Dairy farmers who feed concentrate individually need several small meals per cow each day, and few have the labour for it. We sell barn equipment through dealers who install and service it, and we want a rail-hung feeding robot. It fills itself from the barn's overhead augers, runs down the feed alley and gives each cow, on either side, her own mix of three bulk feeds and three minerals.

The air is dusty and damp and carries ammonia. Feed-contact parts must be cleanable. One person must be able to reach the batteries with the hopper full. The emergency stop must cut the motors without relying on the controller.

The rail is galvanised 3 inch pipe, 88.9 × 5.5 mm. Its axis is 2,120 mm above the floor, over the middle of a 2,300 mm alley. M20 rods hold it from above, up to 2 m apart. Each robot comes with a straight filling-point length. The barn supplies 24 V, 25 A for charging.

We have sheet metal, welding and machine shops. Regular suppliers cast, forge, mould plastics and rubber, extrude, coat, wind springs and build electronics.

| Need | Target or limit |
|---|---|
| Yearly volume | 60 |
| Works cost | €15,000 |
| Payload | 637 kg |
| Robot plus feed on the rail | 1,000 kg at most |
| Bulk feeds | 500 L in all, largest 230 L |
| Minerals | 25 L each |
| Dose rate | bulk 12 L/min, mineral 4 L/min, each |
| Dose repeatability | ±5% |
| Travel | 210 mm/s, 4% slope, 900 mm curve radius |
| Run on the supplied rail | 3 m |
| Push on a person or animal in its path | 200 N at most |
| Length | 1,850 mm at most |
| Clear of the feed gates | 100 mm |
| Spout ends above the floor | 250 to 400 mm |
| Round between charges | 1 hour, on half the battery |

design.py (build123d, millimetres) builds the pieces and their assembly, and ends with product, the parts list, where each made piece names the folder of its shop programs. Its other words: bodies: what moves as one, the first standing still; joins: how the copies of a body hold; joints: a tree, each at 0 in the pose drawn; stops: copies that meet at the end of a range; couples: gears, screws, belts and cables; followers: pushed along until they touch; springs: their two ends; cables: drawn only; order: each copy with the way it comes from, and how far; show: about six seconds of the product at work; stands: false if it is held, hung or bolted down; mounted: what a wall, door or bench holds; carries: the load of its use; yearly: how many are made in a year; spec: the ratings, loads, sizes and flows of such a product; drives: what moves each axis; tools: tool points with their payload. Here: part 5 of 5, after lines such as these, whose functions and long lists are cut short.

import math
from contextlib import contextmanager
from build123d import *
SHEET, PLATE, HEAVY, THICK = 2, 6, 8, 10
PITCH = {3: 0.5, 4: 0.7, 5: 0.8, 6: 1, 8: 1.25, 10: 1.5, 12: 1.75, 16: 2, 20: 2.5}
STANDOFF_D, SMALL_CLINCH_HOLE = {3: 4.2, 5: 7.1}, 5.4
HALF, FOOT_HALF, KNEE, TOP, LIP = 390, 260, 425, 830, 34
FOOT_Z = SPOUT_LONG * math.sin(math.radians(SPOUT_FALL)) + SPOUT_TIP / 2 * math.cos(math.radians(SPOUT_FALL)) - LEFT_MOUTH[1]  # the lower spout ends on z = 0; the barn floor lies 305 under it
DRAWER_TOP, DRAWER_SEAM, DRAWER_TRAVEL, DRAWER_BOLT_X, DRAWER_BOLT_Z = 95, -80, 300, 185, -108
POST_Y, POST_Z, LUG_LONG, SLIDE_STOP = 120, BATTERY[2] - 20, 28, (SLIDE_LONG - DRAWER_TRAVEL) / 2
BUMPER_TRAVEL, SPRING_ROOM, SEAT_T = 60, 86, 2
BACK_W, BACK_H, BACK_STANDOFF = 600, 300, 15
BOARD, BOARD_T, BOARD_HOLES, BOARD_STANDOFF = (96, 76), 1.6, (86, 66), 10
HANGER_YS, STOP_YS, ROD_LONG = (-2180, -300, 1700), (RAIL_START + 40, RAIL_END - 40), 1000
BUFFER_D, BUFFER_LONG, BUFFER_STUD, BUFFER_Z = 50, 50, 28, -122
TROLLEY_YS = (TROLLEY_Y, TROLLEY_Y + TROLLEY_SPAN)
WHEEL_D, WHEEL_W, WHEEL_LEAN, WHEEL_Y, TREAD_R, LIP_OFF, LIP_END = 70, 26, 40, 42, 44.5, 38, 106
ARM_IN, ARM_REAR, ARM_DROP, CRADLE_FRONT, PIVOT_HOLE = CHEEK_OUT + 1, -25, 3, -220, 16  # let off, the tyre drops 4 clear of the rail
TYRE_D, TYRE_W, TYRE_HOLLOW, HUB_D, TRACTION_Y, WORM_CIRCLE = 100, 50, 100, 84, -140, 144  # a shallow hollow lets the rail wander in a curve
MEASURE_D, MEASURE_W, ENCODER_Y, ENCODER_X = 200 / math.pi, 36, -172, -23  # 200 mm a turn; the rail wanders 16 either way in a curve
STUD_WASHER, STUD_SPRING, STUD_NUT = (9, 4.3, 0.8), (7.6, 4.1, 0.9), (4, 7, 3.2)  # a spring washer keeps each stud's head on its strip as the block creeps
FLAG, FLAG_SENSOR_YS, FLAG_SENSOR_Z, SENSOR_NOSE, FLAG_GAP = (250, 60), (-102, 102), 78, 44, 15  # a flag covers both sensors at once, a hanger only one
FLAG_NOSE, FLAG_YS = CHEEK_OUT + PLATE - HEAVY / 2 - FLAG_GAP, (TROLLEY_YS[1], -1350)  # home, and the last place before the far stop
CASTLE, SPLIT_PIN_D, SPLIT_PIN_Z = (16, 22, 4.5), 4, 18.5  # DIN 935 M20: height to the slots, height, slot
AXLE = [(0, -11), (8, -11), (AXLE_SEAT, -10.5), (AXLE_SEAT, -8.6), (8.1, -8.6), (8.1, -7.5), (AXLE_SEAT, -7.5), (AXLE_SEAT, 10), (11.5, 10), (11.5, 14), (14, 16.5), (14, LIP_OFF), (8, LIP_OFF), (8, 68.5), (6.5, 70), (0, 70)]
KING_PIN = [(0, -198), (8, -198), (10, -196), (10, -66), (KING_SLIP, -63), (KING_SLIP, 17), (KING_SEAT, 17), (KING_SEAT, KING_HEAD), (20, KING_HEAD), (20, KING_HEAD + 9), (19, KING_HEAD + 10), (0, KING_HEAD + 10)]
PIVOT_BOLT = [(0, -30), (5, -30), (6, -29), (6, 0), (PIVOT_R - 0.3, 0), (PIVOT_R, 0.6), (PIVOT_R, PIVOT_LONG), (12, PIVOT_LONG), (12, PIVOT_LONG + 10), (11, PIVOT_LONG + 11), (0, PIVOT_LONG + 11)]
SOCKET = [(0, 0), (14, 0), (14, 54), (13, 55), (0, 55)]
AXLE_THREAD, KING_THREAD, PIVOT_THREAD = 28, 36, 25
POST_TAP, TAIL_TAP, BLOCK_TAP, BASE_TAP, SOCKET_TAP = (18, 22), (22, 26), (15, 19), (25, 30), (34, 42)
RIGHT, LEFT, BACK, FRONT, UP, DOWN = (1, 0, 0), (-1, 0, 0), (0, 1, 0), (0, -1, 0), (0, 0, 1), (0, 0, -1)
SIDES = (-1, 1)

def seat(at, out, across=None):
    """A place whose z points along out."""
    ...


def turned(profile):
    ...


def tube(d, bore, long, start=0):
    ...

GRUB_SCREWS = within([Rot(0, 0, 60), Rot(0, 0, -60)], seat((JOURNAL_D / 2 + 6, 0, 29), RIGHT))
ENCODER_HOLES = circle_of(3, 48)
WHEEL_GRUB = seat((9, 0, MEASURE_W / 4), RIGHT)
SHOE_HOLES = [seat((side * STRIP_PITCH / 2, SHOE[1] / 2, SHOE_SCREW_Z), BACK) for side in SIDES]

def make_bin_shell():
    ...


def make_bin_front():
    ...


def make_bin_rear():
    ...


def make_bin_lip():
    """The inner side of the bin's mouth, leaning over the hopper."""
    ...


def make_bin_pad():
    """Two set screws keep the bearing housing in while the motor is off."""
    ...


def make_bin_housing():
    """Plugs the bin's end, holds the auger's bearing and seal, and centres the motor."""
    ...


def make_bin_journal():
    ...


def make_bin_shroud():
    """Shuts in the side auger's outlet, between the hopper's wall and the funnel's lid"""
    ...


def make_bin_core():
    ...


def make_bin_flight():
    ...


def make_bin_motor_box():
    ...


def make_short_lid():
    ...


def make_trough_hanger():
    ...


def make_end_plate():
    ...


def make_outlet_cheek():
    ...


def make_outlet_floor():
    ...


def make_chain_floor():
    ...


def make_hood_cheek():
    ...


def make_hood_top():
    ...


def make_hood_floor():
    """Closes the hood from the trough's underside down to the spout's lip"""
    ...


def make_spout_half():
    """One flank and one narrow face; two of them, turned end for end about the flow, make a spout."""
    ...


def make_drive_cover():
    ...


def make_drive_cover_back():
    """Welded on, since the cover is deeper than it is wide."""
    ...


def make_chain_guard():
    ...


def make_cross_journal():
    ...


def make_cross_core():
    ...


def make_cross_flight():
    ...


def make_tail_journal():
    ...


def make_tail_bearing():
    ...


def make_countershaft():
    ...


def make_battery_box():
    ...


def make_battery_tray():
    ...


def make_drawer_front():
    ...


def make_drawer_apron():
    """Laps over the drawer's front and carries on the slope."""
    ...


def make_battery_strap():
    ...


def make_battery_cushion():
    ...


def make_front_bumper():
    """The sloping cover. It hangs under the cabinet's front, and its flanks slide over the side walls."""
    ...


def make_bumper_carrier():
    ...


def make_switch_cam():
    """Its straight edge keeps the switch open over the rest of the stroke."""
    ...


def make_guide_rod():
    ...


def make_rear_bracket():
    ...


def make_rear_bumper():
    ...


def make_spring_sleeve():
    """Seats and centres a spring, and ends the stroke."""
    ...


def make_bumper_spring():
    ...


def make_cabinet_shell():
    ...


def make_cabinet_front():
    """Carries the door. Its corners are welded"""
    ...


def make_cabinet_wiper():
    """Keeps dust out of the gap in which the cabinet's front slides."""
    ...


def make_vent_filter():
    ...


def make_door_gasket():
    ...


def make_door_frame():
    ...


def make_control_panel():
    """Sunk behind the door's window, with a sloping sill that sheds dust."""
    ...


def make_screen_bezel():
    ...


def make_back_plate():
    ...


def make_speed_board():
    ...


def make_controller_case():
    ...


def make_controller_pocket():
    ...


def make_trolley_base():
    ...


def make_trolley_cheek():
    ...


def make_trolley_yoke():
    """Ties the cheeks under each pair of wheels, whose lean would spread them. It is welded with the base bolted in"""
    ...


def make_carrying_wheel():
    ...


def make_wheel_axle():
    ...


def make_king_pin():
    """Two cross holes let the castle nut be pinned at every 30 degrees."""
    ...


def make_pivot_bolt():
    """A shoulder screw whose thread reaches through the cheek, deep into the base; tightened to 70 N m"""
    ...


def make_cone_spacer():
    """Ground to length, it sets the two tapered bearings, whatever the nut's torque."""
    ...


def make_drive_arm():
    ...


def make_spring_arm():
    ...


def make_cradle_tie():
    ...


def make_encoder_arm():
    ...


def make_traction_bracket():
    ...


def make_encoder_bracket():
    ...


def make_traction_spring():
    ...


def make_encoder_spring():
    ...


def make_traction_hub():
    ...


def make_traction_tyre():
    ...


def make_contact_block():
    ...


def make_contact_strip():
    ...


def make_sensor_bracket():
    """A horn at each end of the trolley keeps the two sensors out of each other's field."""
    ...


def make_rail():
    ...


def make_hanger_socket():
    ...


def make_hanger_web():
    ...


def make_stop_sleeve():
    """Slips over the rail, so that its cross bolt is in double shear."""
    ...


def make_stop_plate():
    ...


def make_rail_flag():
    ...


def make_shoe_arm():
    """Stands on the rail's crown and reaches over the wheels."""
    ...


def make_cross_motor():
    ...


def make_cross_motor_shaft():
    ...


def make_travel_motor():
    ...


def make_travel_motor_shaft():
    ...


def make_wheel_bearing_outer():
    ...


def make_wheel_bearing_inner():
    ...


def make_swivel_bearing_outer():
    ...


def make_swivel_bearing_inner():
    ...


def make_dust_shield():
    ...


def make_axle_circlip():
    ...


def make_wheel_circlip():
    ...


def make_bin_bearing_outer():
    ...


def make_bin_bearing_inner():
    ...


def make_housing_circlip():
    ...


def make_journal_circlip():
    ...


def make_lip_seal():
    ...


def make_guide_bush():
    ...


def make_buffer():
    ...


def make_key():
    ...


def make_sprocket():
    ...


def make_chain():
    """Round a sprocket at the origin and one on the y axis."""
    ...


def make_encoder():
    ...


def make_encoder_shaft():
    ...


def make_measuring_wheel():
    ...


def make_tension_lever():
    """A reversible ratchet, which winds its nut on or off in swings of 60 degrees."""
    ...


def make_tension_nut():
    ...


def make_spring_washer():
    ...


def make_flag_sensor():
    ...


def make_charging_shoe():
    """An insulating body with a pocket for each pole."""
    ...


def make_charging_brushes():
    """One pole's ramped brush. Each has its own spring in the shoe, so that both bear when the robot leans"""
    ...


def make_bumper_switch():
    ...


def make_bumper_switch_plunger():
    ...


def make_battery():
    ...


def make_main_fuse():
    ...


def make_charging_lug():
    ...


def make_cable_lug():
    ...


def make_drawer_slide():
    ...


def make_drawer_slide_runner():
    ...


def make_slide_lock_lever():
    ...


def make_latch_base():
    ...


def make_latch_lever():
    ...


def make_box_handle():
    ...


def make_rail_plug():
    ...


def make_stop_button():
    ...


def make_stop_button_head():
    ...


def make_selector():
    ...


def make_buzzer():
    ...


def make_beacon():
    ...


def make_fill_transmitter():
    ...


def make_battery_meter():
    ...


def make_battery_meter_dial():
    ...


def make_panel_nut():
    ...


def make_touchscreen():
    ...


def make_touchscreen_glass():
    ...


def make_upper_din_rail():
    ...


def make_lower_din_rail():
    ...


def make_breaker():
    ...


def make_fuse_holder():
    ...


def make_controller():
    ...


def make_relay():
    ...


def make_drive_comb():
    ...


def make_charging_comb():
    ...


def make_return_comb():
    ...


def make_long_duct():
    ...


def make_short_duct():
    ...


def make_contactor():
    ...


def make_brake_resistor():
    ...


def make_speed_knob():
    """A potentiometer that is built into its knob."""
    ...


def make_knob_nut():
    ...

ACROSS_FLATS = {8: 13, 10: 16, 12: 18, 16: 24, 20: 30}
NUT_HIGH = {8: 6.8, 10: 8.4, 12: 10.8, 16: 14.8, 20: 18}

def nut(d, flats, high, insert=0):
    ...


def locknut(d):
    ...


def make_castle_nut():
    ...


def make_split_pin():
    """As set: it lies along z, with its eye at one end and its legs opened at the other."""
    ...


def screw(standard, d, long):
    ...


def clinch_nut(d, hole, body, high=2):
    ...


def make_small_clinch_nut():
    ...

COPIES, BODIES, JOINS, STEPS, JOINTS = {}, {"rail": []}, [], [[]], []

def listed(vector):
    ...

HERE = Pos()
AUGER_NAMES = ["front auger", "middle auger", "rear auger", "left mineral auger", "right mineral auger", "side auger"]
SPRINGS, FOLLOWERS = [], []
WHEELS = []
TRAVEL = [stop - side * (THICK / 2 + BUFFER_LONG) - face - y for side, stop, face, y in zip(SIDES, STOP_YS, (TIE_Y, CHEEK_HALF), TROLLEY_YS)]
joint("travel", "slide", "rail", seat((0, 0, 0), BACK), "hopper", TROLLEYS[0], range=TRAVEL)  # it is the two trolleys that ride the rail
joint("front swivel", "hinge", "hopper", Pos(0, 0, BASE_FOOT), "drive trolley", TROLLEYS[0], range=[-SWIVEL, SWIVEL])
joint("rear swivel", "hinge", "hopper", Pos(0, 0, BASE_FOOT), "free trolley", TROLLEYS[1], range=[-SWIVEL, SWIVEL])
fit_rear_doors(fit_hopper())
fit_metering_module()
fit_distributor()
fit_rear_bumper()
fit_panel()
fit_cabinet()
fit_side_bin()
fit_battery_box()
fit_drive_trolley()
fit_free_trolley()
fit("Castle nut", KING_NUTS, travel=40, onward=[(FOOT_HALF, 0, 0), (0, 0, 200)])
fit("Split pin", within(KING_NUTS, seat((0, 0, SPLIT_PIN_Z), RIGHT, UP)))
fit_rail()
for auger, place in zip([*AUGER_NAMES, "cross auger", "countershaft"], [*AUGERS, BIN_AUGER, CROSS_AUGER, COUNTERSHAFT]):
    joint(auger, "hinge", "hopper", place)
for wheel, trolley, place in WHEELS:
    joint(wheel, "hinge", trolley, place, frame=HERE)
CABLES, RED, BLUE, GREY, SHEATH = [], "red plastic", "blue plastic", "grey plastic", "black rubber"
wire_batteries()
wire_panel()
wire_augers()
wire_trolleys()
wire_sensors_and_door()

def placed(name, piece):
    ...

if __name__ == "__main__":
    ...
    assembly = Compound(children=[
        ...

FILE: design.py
        *placed("Short lid", make_short_lid()),  # Short lid
        *placed("Trough hanger", make_trough_hanger()),  # Trough hanger
        *placed("End plate", make_end_plate()),  # End plate
        *placed("Outlet cheek", make_outlet_cheek()),  # Outlet cheek
        *placed("Outlet floor", make_outlet_floor()),  # Outlet floor
        *placed("Chain floor", make_chain_floor()),  # Chain floor
        *placed("Cross journal", make_cross_journal()),  # Cross journal
        *placed("Cross core", make_cross_core()),  # Cross core
        *placed("Cross flight", make_cross_flight()),  # Cross flight
        *placed("Tail journal", make_tail_journal()),  # Tail journal
        *placed("Countershaft", make_countershaft()),  # Countershaft
        *placed("Key", make_key()),  # Key
        *placed("Sprocket", make_sprocket()),  # Sprocket
        *placed("Chain", make_chain()),  # Chain
        *placed("Cross motor", make_cross_motor()),  # Cross motor
        *placed("Cross motor shaft", make_cross_motor_shaft()),  # Cross motor shaft
        *placed("Hood top", make_hood_top()),  # Hood top
        *placed("Hood floor", make_hood_floor()),  # Hood floor
        *placed("Hood cheek", make_hood_cheek()),  # Hood cheek
        *placed("Tail bearing", make_tail_bearing()),  # Tail bearing
        *placed("Button screw M8x20", screw("ISO7380", 8, 20)),  # Button screw M8x20
        *placed("Spout half", make_spout_half()),  # Spout half
        *placed("Drive cover", make_drive_cover()),  # Drive cover
        *placed("Drive cover back", make_drive_cover_back()),  # Drive cover back
        *placed("Chain guard", make_chain_guard()),  # Chain guard
        *placed("Cap screw M8x16", screw("ISO4762", 8, 16)),  # Cap screw M8x16
        *placed("Guide bush", make_guide_bush()),  # Guide bush
        *placed("Bumper switch", make_bumper_switch()),  # Bumper switch
        *placed("Bumper switch plunger", make_bumper_switch_plunger()),  # Bumper switch plunger
        *placed("Cap screw M4x10", screw("ISO4762", 4, 10)),  # Cap screw M4x10
        *placed("Cap screw M4x35", screw("ISO4762", 4, 35)),  # Cap screw M4x35
        *placed("Bumper spring", make_bumper_spring()),  # Bumper spring
        *placed("Front bumper", make_front_bumper()),  # Front bumper
        *placed("Bumper carrier", make_bumper_carrier()),  # Bumper carrier
        *placed("Switch cam", make_switch_cam()),  # Switch cam
        *placed("Spring sleeve", make_spring_sleeve()),  # Spring sleeve
        *placed("Stop washer", tube(24, 8.4, SHEET)),  # Stop washer
        *placed("Guide rod", make_guide_rod()),  # Guide rod
        *placed("Locknut M8", locknut(8)),  # Locknut M8
        *placed("Rear bracket", make_rear_bracket()),  # Rear bracket
        *placed("Rear bumper", make_rear_bumper()),  # Rear bumper
        *placed("Back plate", make_back_plate()),  # Back plate
        *placed("Board standoff", tube(STANDOFF_D[3], 3, BOARD_STANDOFF)),  # Board standoff
        *placed("Small clinch nut", make_small_clinch_nut()),  # Small clinch nut
        *placed("Upper DIN rail", make_upper_din_rail()),  # Upper DIN rail
        *placed("Lower DIN rail", make_lower_din_rail()),  # Lower DIN rail
        *placed("Breaker", make_breaker()),  # Breaker
        *placed("Fuse holder", make_fuse_holder()),  # Fuse holder
        *placed("Heavy fuse holder", make_fuse_holder()),  # Heavy fuse holder
        *placed("Controller", make_controller()),  # Controller
        *placed("Relay", make_relay()),  # Relay
        *placed("Drive comb", make_drive_comb()),  # Drive comb
        *placed("Charging comb", make_charging_comb()),  # Charging comb
        *placed("Return comb", make_return_comb()),  # Return comb
        *placed("Contactor", make_contactor()),  # Contactor
        *placed("Brake resistor", make_brake_resistor()),  # Brake resistor
        *placed("Resistor nut", clinch_nut(3, STANDOFF_D[3], 6.3, 1.5)),  # Resistor nut
        *placed("Speed board", make_speed_board()),  # Speed board
        *placed("Pan screw M3x6", screw("ISO7045", 3, 6)),  # Pan screw M3x6

        *placed("Controller case", make_controller_case()),  # Controller case
        *placed("Speed knob", make_speed_knob()),  # Speed knob
        *placed("Knob nut", make_knob_nut()),  # Knob nut
        *placed("Controller pocket", make_controller_pocket()),  # Controller pocket
        *placed("Long duct", make_long_duct()),  # Long duct
        *placed("Short duct", make_short_duct()),  # Short duct
        *placed("Cabinet shell", make_cabinet_shell()),  # Cabinet shell
        *placed("Cabinet front", make_cabinet_front()),  # Cabinet front
        *placed("Cabinet wiper", make_cabinet_wiper()),  # Cabinet wiper
        *placed("Vent filter", make_vent_filter()),  # Vent filter
        *placed("Fill transmitter", make_fill_transmitter()),  # Fill transmitter
        *placed("Beacon", make_beacon()),  # Beacon
        *placed("Panel nut", make_panel_nut()),  # Panel nut
        *placed("Door gasket", make_door_gasket()),  # Door gasket
        *placed("Door frame", make_door_frame()),  # Door frame
        *placed("Control panel", make_control_panel()),  # Control panel
        *placed("Screen bezel", make_screen_bezel()),  # Screen bezel
        *placed("Touchscreen", make_touchscreen()),  # Touchscreen
        *placed("Touchscreen glass", make_touchscreen_glass()),  # Touchscreen glass
        *placed("Stop button", make_stop_button()),  # Stop button
        *placed("Stop button head", make_stop_button_head()),  # Stop button head
        *placed("Selector", make_selector()),  # Selector
        *placed("Buzzer", make_buzzer()),  # Buzzer
        *placed("Battery meter", make_battery_meter()),  # Battery meter
        *placed("Battery meter dial", make_battery_meter_dial()),  # Battery meter dial
        *placed("Latch base", make_latch_base()),  # Latch base
        *placed("Latch lever", make_latch_lever()),  # Latch lever
        *placed("Bin shell", make_bin_shell()),  # Bin shell
        *placed("Bin front", make_bin_front()),  # Bin front
        *placed("Bin rear", make_bin_rear()),  # Bin rear
        *placed("Bin lip", make_bin_lip()),  # Bin lip
        *placed("Bin pad", make_bin_pad()),  # Bin pad
        *placed("Bin shroud", make_bin_shroud()),  # Bin shroud
        *placed("Bin housing", make_bin_housing()),  # Bin housing
        *placed("Bin bearing outer", make_bin_bearing_outer()),  # Bin bearing outer
        *placed("Bin bearing inner", make_bin_bearing_inner()),  # Bin bearing inner
        *placed("Housing circlip", make_housing_circlip()),  # Housing circlip
        *placed("Lip seal", make_lip_seal()),  # Lip seal
        *placed("Bin journal", make_bin_journal()),  # Bin journal
        *placed("Journal circlip", make_journal_circlip()),  # Journal circlip
        *placed("Set screw M5x10", screw("ISO4026", 5, 10)),  # Set screw M5x10
        *placed("Bin core", make_bin_core()),  # Bin core
        *placed("Bin flight", make_bin_flight()),  # Bin flight
        *placed("Bin motor box", make_bin_motor_box()),  # Bin motor box
        *placed("Box handle", make_box_handle()),  # Box handle
        *placed("Battery box", make_battery_box()),  # Battery box
        *placed("Drawer slide", make_drawer_slide()),  # Drawer slide
        *placed("Drawer slide runner", make_drawer_slide_runner()),  # Drawer slide runner
        *placed("Slide lock lever", make_slide_lock_lever()),  # Slide lock lever
        *placed("Battery tray", make_battery_tray()),  # Battery tray
        *placed("Drawer front", make_drawer_front()),  # Drawer front
        *placed("Drawer apron", make_drawer_apron()),  # Drawer apron
        *placed("Battery", make_battery()),  # Battery
        *placed("Battery strap", make_battery_strap()),  # Battery strap
        *placed("Battery cushion", make_battery_cushion()),  # Battery cushion
        *placed("Main fuse", make_main_fuse()),  # Main fuse
        *placed("Cable lug", make_cable_lug()),  # Cable lug
        *placed("Trolley cheek", make_trolley_cheek()),  # Trolley cheek
        *placed("Trolley yoke", make_trolley_yoke()),  # Trolley yoke
        *placed("Carrying wheel", make_carrying_wheel()),  # Carrying wheel
        *placed("Wheel bearing outer", make_wheel_bearing_outer()),  # Wheel bearing outer
        *placed("Wheel bearing inner", make_wheel_bearing_inner()),  # Wheel bearing inner
        *placed("Wheel circlip", make_wheel_circlip()),  # Wheel circlip
        *placed("Wheel axle", make_wheel_axle()),  # Wheel axle
        *placed("Axle circlip", make_axle_circlip()),  # Axle circlip
        *placed("Locknut M16", locknut(16)),  # Locknut M16
        *placed("Trolley base", make_trolley_base()),  # Trolley base
        *placed("Swivel bearing outer", make_swivel_bearing_outer()),  # Swivel bearing outer
        *placed("Swivel bearing inner", make_swivel_bearing_inner()),  # Swivel bearing inner
        *placed("Dust shield", make_dust_shield()),  # Dust shield
        *placed("Cone spacer", make_cone_spacer()),  # Cone spacer
        *placed("King pin", make_king_pin()),  # King pin
        *placed("Bolt M12x30", screw("ISO4017", 12, 30)),  # Bolt M12x30
        *placed("Cradle tie", make_cradle_tie()),  # Cradle tie
        *placed("Drive arm", make_drive_arm()),  # Drive arm
        *placed("Spring arm", make_spring_arm()),  # Spring arm
        *placed("Pivot bolt", make_pivot_bolt()),  # Pivot bolt
        *placed("Traction hub", make_traction_hub()),  # Traction hub
        *placed("Traction tyre", make_traction_tyre()),  # Traction tyre
        *placed("Travel motor", make_travel_motor()),  # Travel motor
        *placed("Travel motor shaft", make_travel_motor_shaft()),  # Travel motor shaft
        *placed("Set screw M8x10", screw("ISO4026", 8, 10)),  # Set screw M8x10
        *placed("Traction bracket", make_traction_bracket()),  # Traction bracket
        *placed("Bolt M12x35", screw("ISO4017", 12, 35)),  # Bolt M12x35
        *placed("Nut M12", nut(12, ACROSS_FLATS[12], NUT_HIGH[12])),  # Nut M12
        *placed("Bolt M12x200", screw("ISO4017", 12, 200)),  # Bolt M12x200
        *placed("Traction spring", make_traction_spring()),  # Traction spring
        *placed("Spring washer", make_spring_washer()),  # Spring washer
        *placed("Tension lever", make_tension_lever()),  # Tension lever
        *placed("Tension nut", make_tension_nut()),  # Tension nut
        *placed("Contact block", make_contact_block()),  # Contact block
        *placed("Cap screw M6x20", screw("ISO4762", 6, 20)),  # Cap screw M6x20
        *placed("Contact strip", make_contact_strip()),  # Contact strip
        *placed("Sunk screw M4x50", screw("ISO10642", 4, 50)),  # Sunk screw M4x50
        *placed("Washer M4", tube(*STUD_WASHER)),  # Washer M4
        *placed("Spring washer M4", tube(*STUD_SPRING)),  # Spring washer M4
        *placed("Nut M4", nut(*STUD_NUT)),  # Nut M4
        *placed("Charging lug", make_charging_lug()),  # Charging lug
        *placed("Sensor bracket", make_sensor_bracket()),  # Sensor bracket
        *placed("Flag sensor", make_flag_sensor()),  # Flag sensor
        *placed("Encoder arm", make_encoder_arm()),  # Encoder arm
        *placed("Encoder", make_encoder()),  # Encoder
        *placed("Encoder shaft", make_encoder_shaft()),  # Encoder shaft
        *placed("Pan screw M4x14", screw("ISO7045", 4, 14)),  # Pan screw M4x14
        *placed("Measuring wheel", make_measuring_wheel()),  # Measuring wheel
        *placed("Set screw M4x4", screw("ISO4026", 4, 4)),  # Set screw M4x4
        *placed("Encoder bracket", make_encoder_bracket()),  # Encoder bracket
        *placed("Bolt M12x180", screw("ISO4017", 12, 180)),  # Bolt M12x180
        *placed("Encoder spring", make_encoder_spring()),  # Encoder spring
        *placed("Locknut M12", locknut(12)),  # Locknut M12
        *placed("Castle nut", make_castle_nut()),  # Castle nut
        *placed("Split pin", make_split_pin()),  # Split pin
        *placed("Rail", make_rail()),  # Rail
        *placed("Hanger web", make_hanger_web()),  # Hanger web
        *placed("Hanger socket", make_hanger_socket()),  # Hanger socket
        *placed("Rail flag", make_rail_flag()),  # Rail flag
        *placed("Shoe arm", make_shoe_arm()),  # Shoe arm
        *placed("Hanger rod", turned([(0, 0), (10, 0), (10, -ROD_LONG), (0, -ROD_LONG)])),  # Hanger rod
        *placed("Nut M20", nut(20, ACROSS_FLATS[20], NUT_HIGH[20])),  # Nut M20
        *placed("Rail plug", make_rail_plug()),  # Rail plug
        *placed("Charging shoe", make_charging_shoe()),  # Charging shoe
        *placed("Charging brushes", make_charging_brushes()),  # Charging brushes
        *placed("Stop sleeve", make_stop_sleeve()),  # Stop sleeve
        *placed("Stop plate", make_stop_plate()),  # Stop plate
        *placed("Buffer", make_buffer()),  # Buffer
        *placed("Bolt M12x120", screw("ISO4017", 12, 120)),  # Bolt M12x120
    ])

STANDARDS = {"Bolt": "ISO4017", "Cap screw": "ISO4762", "Button screw": "ISO7380", "Pan screw": "ISO7045", "Set screw": "ISO4026", "Locknut": "ISO7040"}


def made(material, finish, *names, **more):
    return {name: {"folder": name.lower().replace(" ", "_"), "material": material, "finish": finish, **more} for name in names}


def bought(what, material, finish, grams, *threads, **more):
    return {"bought": what, "material": material, "finish": finish, "grams": grams, **({"threads": list(threads)} if threads else {}), **more}


def thread(male, d, start, end, pitch=None, place=HERE):
    return {"male": male, "d": d, "pitch": pitch or PITCH[d], "from": listed((place * Pos(0, 0, start)).position), "to": listed((place * Pos(0, 0, end)).position)}


def unit(what, parts):
    return {name: bought(what, *part) for name, part in parts.items()}


STAINLESS, BRUSHED, BLACK, ZINC, BEARING_STEEL = "stainless steel 304", "brushed stainless steel", "black paint", "zinc steel", "bearing steel 100Cr6"
BARREL = thread(True, 22, 0, -14, 1.5)
# A bulk auger gives 0.29 L a turn and a mineral auger 0.09 L; the cross auger clears about 40 L a minute, and runs on until the funnel is empty.
DOSE = {name: -720 for name in AUGER_NAMES}  # a right-hand flight, turned left-handed, feeds away from its motor

product = {
    "name": "Rail-hung concentrate feeding robot",
    "yearly": 60,
    "pieces": {
        **made(STAINLESS, BRUSHED, "Left wall", "Right wall", "Bulkhead", "Front partition", "Rear partition", "Rear slope", "Left mineral floor", "Right mineral floor", "Divider", "Baffle", "Rear wall", "Rear step", "Mineral door", "Hatch", "Beam", "Beam plate", "Beam brace", "Level bracket"),
        **made(STAINLESS, BRUSHED, "Bulk trough", "Mineral trough", "Bulk outlet", "Mineral outlet", "Bearing plate", "Outlet plate", "Belly pan", "Motor plate", "Motor tube", "Cover post", "Motor cover", "Motor cover floor", "Funnel", "Funnel lid"),
        **made(STAINLESS, BRUSHED, "Bulk journal", "Mineral journal", "Bulk core", "Mineral core", "Bulk flight", "Mineral flight", "Bin core", "Bin flight", "Cross journal", "Cross core", "Cross flight", "Tail journal", "Countershaft", "Stem"),
        **made(STAINLESS, BRUSHED, "Bin shell", "Bin front", "Bin rear", "Bin lip", "Bin pad", "Bin housing", "Bin journal", "Bin shroud", "Bin motor box"),
        **made(STAINLESS, BRUSHED, "Cross trough", "Drive lid", "Middle lid", "Short lid", "Trough hanger", "End plate", "Outlet cheek", "Outlet floor", "Chain floor", "Hood cheek", "Hood top", "Hood floor", "Spout half", "Drive cover", "Drive cover back", "Chain guard"),
        **made(STAINLESS, BRUSHED, "Battery box", "Battery tray", "Drawer front", "Drawer apron", "Battery strap", "Front bumper", "Bumper carrier", "Switch cam", "Rear bracket", "Rear bumper"),
        **made(STAINLESS, BRUSHED, "Bumper spring"),
        **made(STAINLESS, BRUSHED, "Cabinet shell", "Cabinet front", "Door frame", "Control panel", "Screen bezel", "Controller pocket"),
        **made("structural steel S355", BLACK, "Trolley cheek", "Trolley yoke", "Drive arm", "Spring arm", "Cradle tie", "Encoder arm", "Traction bracket", "Encoder bracket"),
        **made("mild steel S235", BLACK, "Trolley base", "Sensor bracket"),
        **made("mild steel S235", ZINC, "Rail", "Hanger web", "Stop sleeve", "Rail flag"),
        **made("mild steel S235", ZINC, "Hanger socket", threads=[thread(False, 20, SOCKET[-1][1], SOCKET[-1][1] - SOCKET_TAP[0])]),
        **made("structural steel S355", ZINC, "Stop plate", "Shoe arm"),
        **made("hardened shaft steel", "chrome", "Guide rod"),
        **made("steel C45", "blackened steel", "Carrying wheel", "Traction hub", "Cone spacer"),
        **made("alloy steel 42CrMo4", ZINC, "Wheel axle", threads=[thread(True, 16, AXLE[-1][1] - AXLE_THREAD, AXLE[-1][1])]),
        **made("alloy steel 42CrMo4", ZINC, "King pin", threads=[thread(True, 20, KING_PIN[0][1], KING_PIN[0][1] + KING_THREAD)]),
        **made("spring steel", ZINC, "Traction spring", "Encoder spring"),
        **made("steel DC01", "white paint", "Back plate"),
        **made("steel DC01", BLACK, "Controller case"),
        **made("acetal (POM)", "black plastic", "Spring sleeve", "Tail bush", "Tail bearing", "Contact block"),
        **made("copper", "nickel", "Contact strip"),
        **made("TPU", "black rubber", "Traction tyre"),  # polyurethane of 95 Shore A
        **made("felt", "grey felt", "Felt seal", "Cabinet wiper"),
        **made("foam", "black foam", "Door gasket", "Vent filter", "Battery cushion"),
        **made("FR4", "green", "Speed board"),
        **made("alloy steel 42CrMo4", "blackened steel", "Pivot bolt", threads=[thread(True, 12, PIVOT_BOLT[0][1], PIVOT_BOLT[0][1] + PIVOT_THREAD)]),
        **unit("DC gear motor 24 V 93 W, 50 rpm, 14 N m, 90 mm flange, keyed plug", {"Auger motor": ("steel", BLACK, 3750), "Auger motor shaft": ("steel", "steel", 48)}),
        **unit("DC gear motor 24 V 93 W, 15:1, 121 rpm, 6.5 N m, 90 mm flange, keyed plug", {"Cross motor": ("steel", BLACK, 4050), "Cross motor shaft": ("steel", "steel", 48)}),
        **unit("DC worm gear motor 24 V 250 W, 60:1, 40 rpm, 36 N m, with spring-applied brake 24 V, keyed plug", {"Travel motor": ("aluminium", BLACK, 7100), "Travel motor shaft": ("steel", "steel", 550)}),
        **unit("three-bolt flanged ball bearing unit 204, shaft 20, sealed, for two grub screws", {"Flange bearing": ("cast iron", BLACK, 400), "Flange bearing ring": (BEARING_STEEL, "steel", 70, *(thread(False, 6, -1.9, -6, place=place) for place in GRUB_SCREWS))}),
        **unit("double-row ball bearing 3203-2RS, 17 x 40 x 17.5", {"Wheel bearing outer": (BEARING_STEEL, "steel", 66), "Wheel bearing inner": (BEARING_STEEL, "steel", 30)}),
        **unit("tapered roller bearing 32005 X, 25 x 47 x 15, greased", {"Swivel bearing outer": (BEARING_STEEL, "steel", 39), "Swivel bearing inner": (BEARING_STEEL, "steel", 76)}),
        **unit("ball bearing 6004-2RS, 20 x 42 x 12, stainless", {"Bin bearing outer": ("stainless steel 420", "steel", 45), "Bin bearing inner": ("stainless steel 420", "steel", 24)}),
        "Lip seal": bought("rotary shaft seal DIN 3760 AS 25 x 42 x 7, stainless spring", "rubber NBR", "black rubber", 10),
        "Housing circlip": bought("bore circlip DIN 472 42 x 1.75, groove 44.5 x 1.85", "spring steel", "blackened steel", 5.4),
        "Journal circlip": bought("external circlip for a 20 mm shaft, DIN 471", "spring steel", "blackened steel", 1.3),
        "Guide bush": bought("long linear ball bush with square flange LMK16LUU, 16 x 28 x 70, sealed, nickel plated", BEARING_STEEL, "nickel", 190),
        "Stop washer": bought("large washer ISO 7093 M8, 8.4 x 24 x 2", STAINLESS, "steel", 6.3),
        "Buffer": bought("rubber stop buffer 50 x 50, one stud M10 x 28", "rubber NR", "black rubber", 160, thread(True, 10, 0, -BUFFER_STUD)),
        "Castle nut": bought("castle nut DIN 935 M20, class 8", "steel", ZINC, 75, thread(False, 20, 0, CASTLE[1])),
        "Split pin": bought("split pin ISO 1234 4 x 40, stainless", STAINLESS, "steel", 3.8, set=True),
        "Dust shield": bought("metal sealing disc for a 32005 X, 25 x 46 x 3.7", "steel", ZINC, 4),
        "Axle circlip": bought("external circlip for a 17 mm shaft, DIN 471", "spring steel", "blackened steel", 0.8),
        "Wheel circlip": bought("bore circlip DIN 472 40 x 1.75, groove 42.5 x 1.85", "spring steel", "blackened steel", 5),
        "Key": bought("parallel key DIN6885 A 6 x 6 x 20, steel C45", "steel C45", "steel", 5.3),
        "Cross pin": bought("slotted spring pin ISO 8752 4 x 20, heavy duty, stainless", "stainless spring steel 301", "steel", 1.2),
        "Sprocket": bought("sprocket 06B-1, 15 teeth, bore 20, keyway 6", "steel C45", "steel", 141, thread(False, 6, 17, 10, place=seat((0, 0, 12.5), BACK))),
        "Chain": bought("roller chain 06B-1, simplex, 40 pitches", "steel", "grey steel", 156),
        **unit("incremental rotary encoder 58 mm with clamping flange, 24 V, 500 pulses, shaft 10", {"Encoder": ("aluminium", BLACK, 260, *(thread(False, 4, 0, 9, place=hole) for hole in ENCODER_HOLES)), "Encoder shaft": (STAINLESS, "steel", 30)}),
        "Measuring wheel": bought("measuring roller 200 mm round, 36 wide, rubber on an aluminium hub, bore 10", "rubber", "black rubber", 170, thread(False, 4, 0, -4, place=WHEEL_GRUB)),
        **unit("reversible ratchet lever, 118 long, with a nut tapped through M12", {"Tension lever": ("steel", BLACK, 190), "Tension nut": ("steel", "blackened steel", 65, thread(False, 12, 0, 32))}),
        "Spring washer": bought("extra large washer ISO 7094 M12, 13.5 x 44 x 4", "steel", ZINC, 43),
        "Level sensor": bought("capacitive level sensor M30 x 1.5, 24 V 15 mA, M12 plug", "PBT-GF30", "yellow plastic", 130, thread(True, 30, 0, -SENSOR_NOSE, 1.5)),
        "Flag sensor": bought("inductive proximity sensor M30 x 1.5, quasi-flush, 22 mm range, 24 V 15 mA, M12 plug", "brass", "nickel", 170, thread(True, 30, 0, -FLAG_NOSE, 1.5)),
        "Sensor nut": bought("lock nut M30 x 1.5", "brass", "nickel", 17, thread(False, 30, 0, 5, 1.5)),
        **unit("two-pole charging collector 24 V 25 A, each brush sprung, 20 mm stroke, with socket", {"Charging shoe": ("PA6", "black plastic", 200, *(thread(False, 6, 0, -15, place=place) for place in SHOE_HOLES)), "Charging brushes": ("copper", "copper", 130)}),
        **unit("roller plunger limit switch EN 50047, 24 V 3 A, 1 NC with positive opening, 6 mm travel", {"Bumper switch": ("PA6", "black plastic", 70), "Bumper switch plunger": (STAINLESS, "steel", 11)}),
        "Battery": bought("sealed AGM deep-cycle lead-acid battery 12 V 100 Ah, group 27, M8 studs", "PP", "black plastic", 28000, *(thread(True, 8, 0, 16, place=Pos(0, end * POST_Y, POST_Z)) for end in SIDES)),
        "Main fuse": bought("battery terminal fuse 58 V 80 A, M8", "PA6", "red plastic", 40, thread(False, 8, 0, 18)),
        "Cable lug": bought("tinned cable lug 10 mm2, M8", "copper", "tin", 9),
        "Charging lug": bought("tinned crimp ring terminal 4 to 6 mm2, M4, 48 A", "copper", "tin", 1.5),
        **unit("heavy ball bearing drawer slide 326 long, 300 travel, 120 kg, locks in and out", {"Drawer slide": ("steel", ZINC, 650), "Drawer slide runner": ("steel", ZINC, 550), "Slide lock lever": ("PA6", "black plastic", 10)}),
        **unit("weld-on lift-off hinge 12 x 60, stainless", {"Hinge pin": (STAINLESS, BRUSHED, 33), "Hinge socket": (STAINLESS, BRUSHED, 20)}),
        **unit("weld-on corner latch with over-centre spring, stainless", {"Latch base": (STAINLESS, "polished stainless steel", 28), "Latch lever": (STAINLESS, "polished stainless steel", 100)}),
        **unit("short weld-on corner latch with over-centre spring, stainless", {"Lid latch base": (STAINLESS, BRUSHED, 28), "Lid latch lever": (STAINLESS, BRUSHED, 45)}),
        "Box handle": bought("weld-on bow handle 8 x 96, stainless", STAINLESS, "polished stainless steel", 60),
        **unit("weld-on spring bolt 8 x 100 with keeper, stainless", {"Spring bolt case": (STAINLESS, BRUSHED, 70), "Spring bolt": (STAINLESS, BRUSHED, 38), "Spring bolt keeper": (STAINLESS, BRUSHED, 28)}),
        "Mineral plug": bought("ribbed plug for tube 20 x 2", "PE", "black plastic", 2),
        "Rail plug": bought("ribbed plug for 3 inch schedule 40 pipe", "PE", "black plastic", 23),
        "Grommet": bought("membrane grommet for a 32 mm hole, 2 mm panel, seals and grips up to 7 cables", "rubber", "black rubber", 6),
        "Cable clip": bought("rubber-lined cable clip 20 x 12, DIN 3016, stainless", STAINLESS, BRUSHED, 9),
        **unit("emergency stop button 22 mm, 44 mm head, twist release, 2 NC, 24 V 3 A", {"Stop button": ("PA6", "black plastic", 42, BARREL), "Stop button head": ("PA6", "red plastic", 14)}),
        "Selector": bought("compact selector switch 22 mm, 3 positions, 24 V 3 A", "PA6", "black plastic", 35, BARREL),
        "Buzzer": bought("panel buzzer 22 mm, 24 V 20 mA", "PA6", "black plastic", 20, BARREL),
        "Beacon": bought("LED flashing beacon 24 V 3 W, 68 x 132, 22 mm stem", "PC", "#8c1c24 plastic", 180, BARREL),
        "Fill transmitter": bought("coded infrared transmitter, 4 channels, 24 V 50 mA, 22 mm stem", "PC", "black plastic", 25, BARREL),
        **unit("panel voltmeter 0 to 30 V, 74 x 64, 22 mm stem", {"Battery meter": ("ABS", "black plastic", 70, BARREL), "Battery meter dial": ("PC", "white plastic", 15)}),
        "Panel nut": bought("lock nut M22 x 1.5", "PA6", "grey plastic", 3, thread(False, 22, 0, 5, 1.5)),
        **unit("touchscreen terminal 5.7 inch, 24 V 8 W, IP65", {"Touchscreen": ("PC-ABS", "dark grey plastic", 620), "Touchscreen glass": ("glass", "#6f86f0 plastic", 60)}),
        "Upper DIN rail": bought("top-hat rail EN 60715 35 x 7.5, 320 long", "steel", ZINC, 110),
        "Lower DIN rail": bought("top-hat rail EN 60715 35 x 7.5, 450 long", "steel", ZINC, 155),
        "Breaker": bought("two-pole circuit breaker 60 V DC 63 A, clips on DIN rail", "PA6", "white plastic", 250),
        "Fuse holder": bought("fuse terminal 6.3 x 32 with fuse 32 V 8 A, clips on DIN rail", "PA6", "#d8d2c0 plastic", 25),
        "Heavy fuse holder": bought("fuse terminal 6.3 x 32 with fuse 32 V 25 A, clips on DIN rail", "PA6", "#d8d2c0 plastic", 25),
        "Controller": bought("programmable controller 24 V 10 W, 24 inputs, 16 outputs, clips on DIN rail", "PC-ABS", "dark grey plastic", 600),
        "Relay": bought("plug-in power relay, coil 24 V, 2 changeover 25 A, with socket that clips on DIN rail", "PC", "light grey plastic", 110),
        "Drive comb": bought("insulated comb busbar 63 A, 8 pins, 10.5 pitch", "copper", "red plastic", 14),
        "Charging comb": bought("insulated comb busbar 63 A, 2 pins, 10.5 pitch", "copper", "red plastic", 3),
        "Return comb": bought("insulated comb busbar 63 A, 12 pins, 35 pitch", "copper", "blue plastic", 55),
        "Contactor": bought("DC contactor 24 V 80 A, coil 24 V 15 W", "PA6", "black plastic", 380),
        "Brake resistor": bought("aluminium-housed wirewound resistor 1 ohm 50 W", "aluminium", "gold anodised aluminium", 32),
        "Long duct": bought("self-adhesive slotted wire duct 25 x 40 with lid, 470 long", "PVC", "grey plastic", 110),
        "Short duct": bought("self-adhesive slotted wire duct 25 x 40 with lid, 256 long", "PVC", "grey plastic", 60),
        "Speed knob": bought("knob potentiometer 10k, 22 mm, M10 x 0.75 bush", "PA6", "black plastic", 14, thread(True, 10, 0, -10, 0.75)),
        "Knob nut": bought("panel nut M10 x 0.75", "brass", "nickel", 2, thread(False, 10, 0, 3, 0.75)),
        "Rivet": bought("stainless blind rivet 4.8 x 10, dome, grip 4 to 6", STAINLESS, BRUSHED, 2.3, set=True),
        "Long rivet": bought("stainless blind rivet 4.8 x 18, dome, grip 11 to 13", STAINLESS, BRUSHED, 3.3, set=True),
        # What clinches into stainless sheet is of the hardened kind that is sold for it
        "Clinch nut": {"bought": "CLINCH M5", "material": "hardened stainless steel A286", "finish": "stainless steel"},
        "Small clinch nut": {"bought": "CLINCH M4", "material": "hardened stainless steel A286", "finish": "stainless steel"},
        "Panel standoff": {"bought": f"STANDOFF M5x{BACK_STANDOFF}", "material": "hardened stainless steel 416", "finish": "stainless steel"},
        "Board standoff": {"bought": f"STANDOFF M3x{BOARD_STANDOFF}"},
        "Resistor nut": {"bought": "CLINCH M3"},
        "Sunk screw M4x50": {"bought": "ISO10642 M4x50", "material": "brass", "finish": "brass"},  # the studs carry the charging current
        "Washer M4": {"bought": "ISO7089 M4", "finish": "stainless steel"},
        "Spring washer M4": bought("spring lock washer M4, DIN 127 B, 4.1 x 7.6 x 0.9, stainless", "stainless spring steel 301", "steel", 0.2),
        "Nut M4": {"bought": "ISO4032 M4", "material": "brass", "finish": "brass"},
        "Nut M12": {"bought": "ISO4032 M12"},
        "Nut M20": {"bought": "ISO4032 M20"},
        "Hanger rod": {"bought": f"ROD M20x{ROD_LONG}", "material": "steel", "finish": "white paint"},
        **{name: {"bought": f"{STANDARDS[name.rpartition(' ')[0]]} {name.rpartition(' ')[2]}", "finish": "stainless steel"} for name in COPIES if name.rpartition(" ")[0] in STANDARDS},
    },
    "bodies": BODIES,
    # The welds are TIG in stainless, pickled afterwards, and MAG in steel; screws without a locknut get medium thread locker
    "joins": JOINS,
    "joints": JOINTS,
    "stops": [
        {"joint": "travel", "at": TRAVEL[0], "between": ["Cradle tie-1", "Buffer-1"]},
        {"joint": "travel", "at": TRAVEL[1], "between": ["Trolley base-2", "Buffer-2"]},
        {"joint": "cradle", "at": ARM_DROP, "between": ["Spring arm-1", "Traction bracket-1"]},
        {"joint": "encoder arm", "at": ARM_DROP, "between": ["Encoder arm-1", "Encoder bracket-1"]},
        {"joint": "front bumper", "at": 0, "between": ["Stop washer-5", "Guide bush-5"]},
        {"joint": "front bumper", "at": BUMPER_TRAVEL, "between": ["Spring sleeve-5", "Cabinet shell-1"]},
        {"joint": "rear bumper", "at": 0, "between": ["Stop washer-1", "Guide bush-1"]},
        {"joint": "rear bumper", "at": BUMPER_TRAVEL, "between": ["Spring sleeve-1", "Rear bracket-1"]},
        {"joint": "drawer", "at": DRAWER_TRAVEL, "between": ["Drawer slide runner-1", "Drawer slide-1"]},
    ],
    "couples": [
        {"follows": "traction wheel", "drive": "travel", "between": ["Traction tyre-1", "Rail-1"], "friction": True, "ratio": -math.degrees(2 / TYRE_D)},
        {"follows": "measuring wheel", "drive": "travel", "between": ["Measuring wheel-1", "Rail-1"], "friction": True, "ratio": math.degrees(2 / MEASURE_D)},
        *({"follows": wheel, "drive": "travel", "between": [f"Carrying wheel-{k}", "Rail-1"], "friction": True, "ratio": math.copysign(math.degrees(2 / WHEEL_D), place.position.X)} for k, (wheel, _, place) in enumerate(WHEELS, 1)),
        {"follows": "countershaft", "drive": "cross auger", "between": ["Sprocket-2", "Sprocket-1"], "belt": "Chain-1"},
    ],
    "followers": FOLLOWERS,
    "springs": SPRINGS,
    "drives": [
        {"joint": "travel", "by": ["Travel motor-1", "Travel motor shaft-1"], "rated": 720, "peak": 900, "speed": 210, "brake": True},
        *({"joint": name, "by": [f"Auger motor-{k}", f"Auger motor shaft-{k}"], "rated": 14, "peak": 25, "speed": 300} for k, name in enumerate(AUGER_NAMES, 1)),
        {"joint": "cross auger", "by": ["Cross motor-1", "Cross motor shaft-1"], "rated": 6.3, "peak": 13, "speed": 726},
    ],
    "tools": [{"on": "Beam-1", "at": [0, sum(TROLLEY_YS) / 2, FOOT_Z + KNEE], "payload_kg": 637}],
    "carries": [{"on": ["Beam-1"], "newtons": 6250}],  # the feed lies on the sloping walls and troughs, which hang from the beam
    # Supply rails, all 24 V from two 12 V 100 Ah batteries in series:
    #   battery rail, 63 A: 80 A terminal fuse, 10 mm2 leads, two-pole breaker; its minus is the 0 V comb of the relay sockets
    #   drive rail, 63 A: from the breaker through the 80 A contactor to the comb of fuses 1 to 8
    #   control rail, 8 A: from the breaker through fuse 10 to the controller, which feeds screen, sensors and coils
    #   charging rail, 25 A: the shoe's socket and two brushes, contact strips, brass studs, ring lugs, two 4 mm2 leads, relay 9, fuse 9 (bridged to fuse 10), breaker;
    #   the controller closes relay 9 only while it stands at the home flag, so the strips are dead everywhere else
    # Motors:
    #   five metering augers, 5 A (9 A peak): fuses 1 to 5, relays 1 to 5, 2 x 1.5 mm2 through the left flank into the motor cover
    #   cross auger, 5 A: fuse 6, relay 6 (run) and 7 (reverse), 2 x 1.5 mm2 on through the motor cover's floor
    #   side auger, 5 A: fuse 7, relay 10, 2 x 1.5 mm2 through the right flank
    #   travel, 13 A (the speed board limits it to 17 A): fuse 8, speed board, relay 11 (run) and 12 (reverse), 2 x 2.5 and 2 x 0.5 mm2 through the roof;
    #   relay 11's second pole lifts the brake from the drive rail; dropped, its first puts the 1 ohm resistor across the motor, 15 A at most
    # Controller inputs, each by its own sheathed cable: encoder and two flag sensors (through the roof), three level sensors
    #   (through the bulkhead), three selectors and the touchscreen (door loom)
    # Controller outputs: eleven relay coils, the speed board's slow and fast inputs, buzzer, beacon, and the fill transmitter, which calls
    #   each of the barn's augers by its receiver until that compartment's level sensor answers; the meter hangs on its supply
    # Stop chain: the control rail runs through the stop button and the four bumper switches, closed and in series, to the coils of the contactor and, beside it, relay 8;
    #   the relay only feeds an input, so that the controller stays stopped until it is reset
    "cables": CABLES,
    "order": STEPS[0],
    "show": [
        {"move": {"travel": -900}, "seconds": 1.2},
        {"move": {**DOSE, "cross auger": 1740}, "seconds": 1.4, "steady": True},
        {"move": {"travel": -1900}, "seconds": 1.2},
        {"move": {**{name: 2 * turn for name, turn in DOSE.items()}, "cross auger": 0}, "seconds": 1.4, "steady": True},
        {"move": {"travel": 0}, "seconds": 1.6},
    ],
    "stands": False,
    "mounted": ["Hanger rod-1", "Hanger rod-2", "Hanger rod-3"],
    "spec": {"grams": 363000 + 66000, "volts": 24},
}
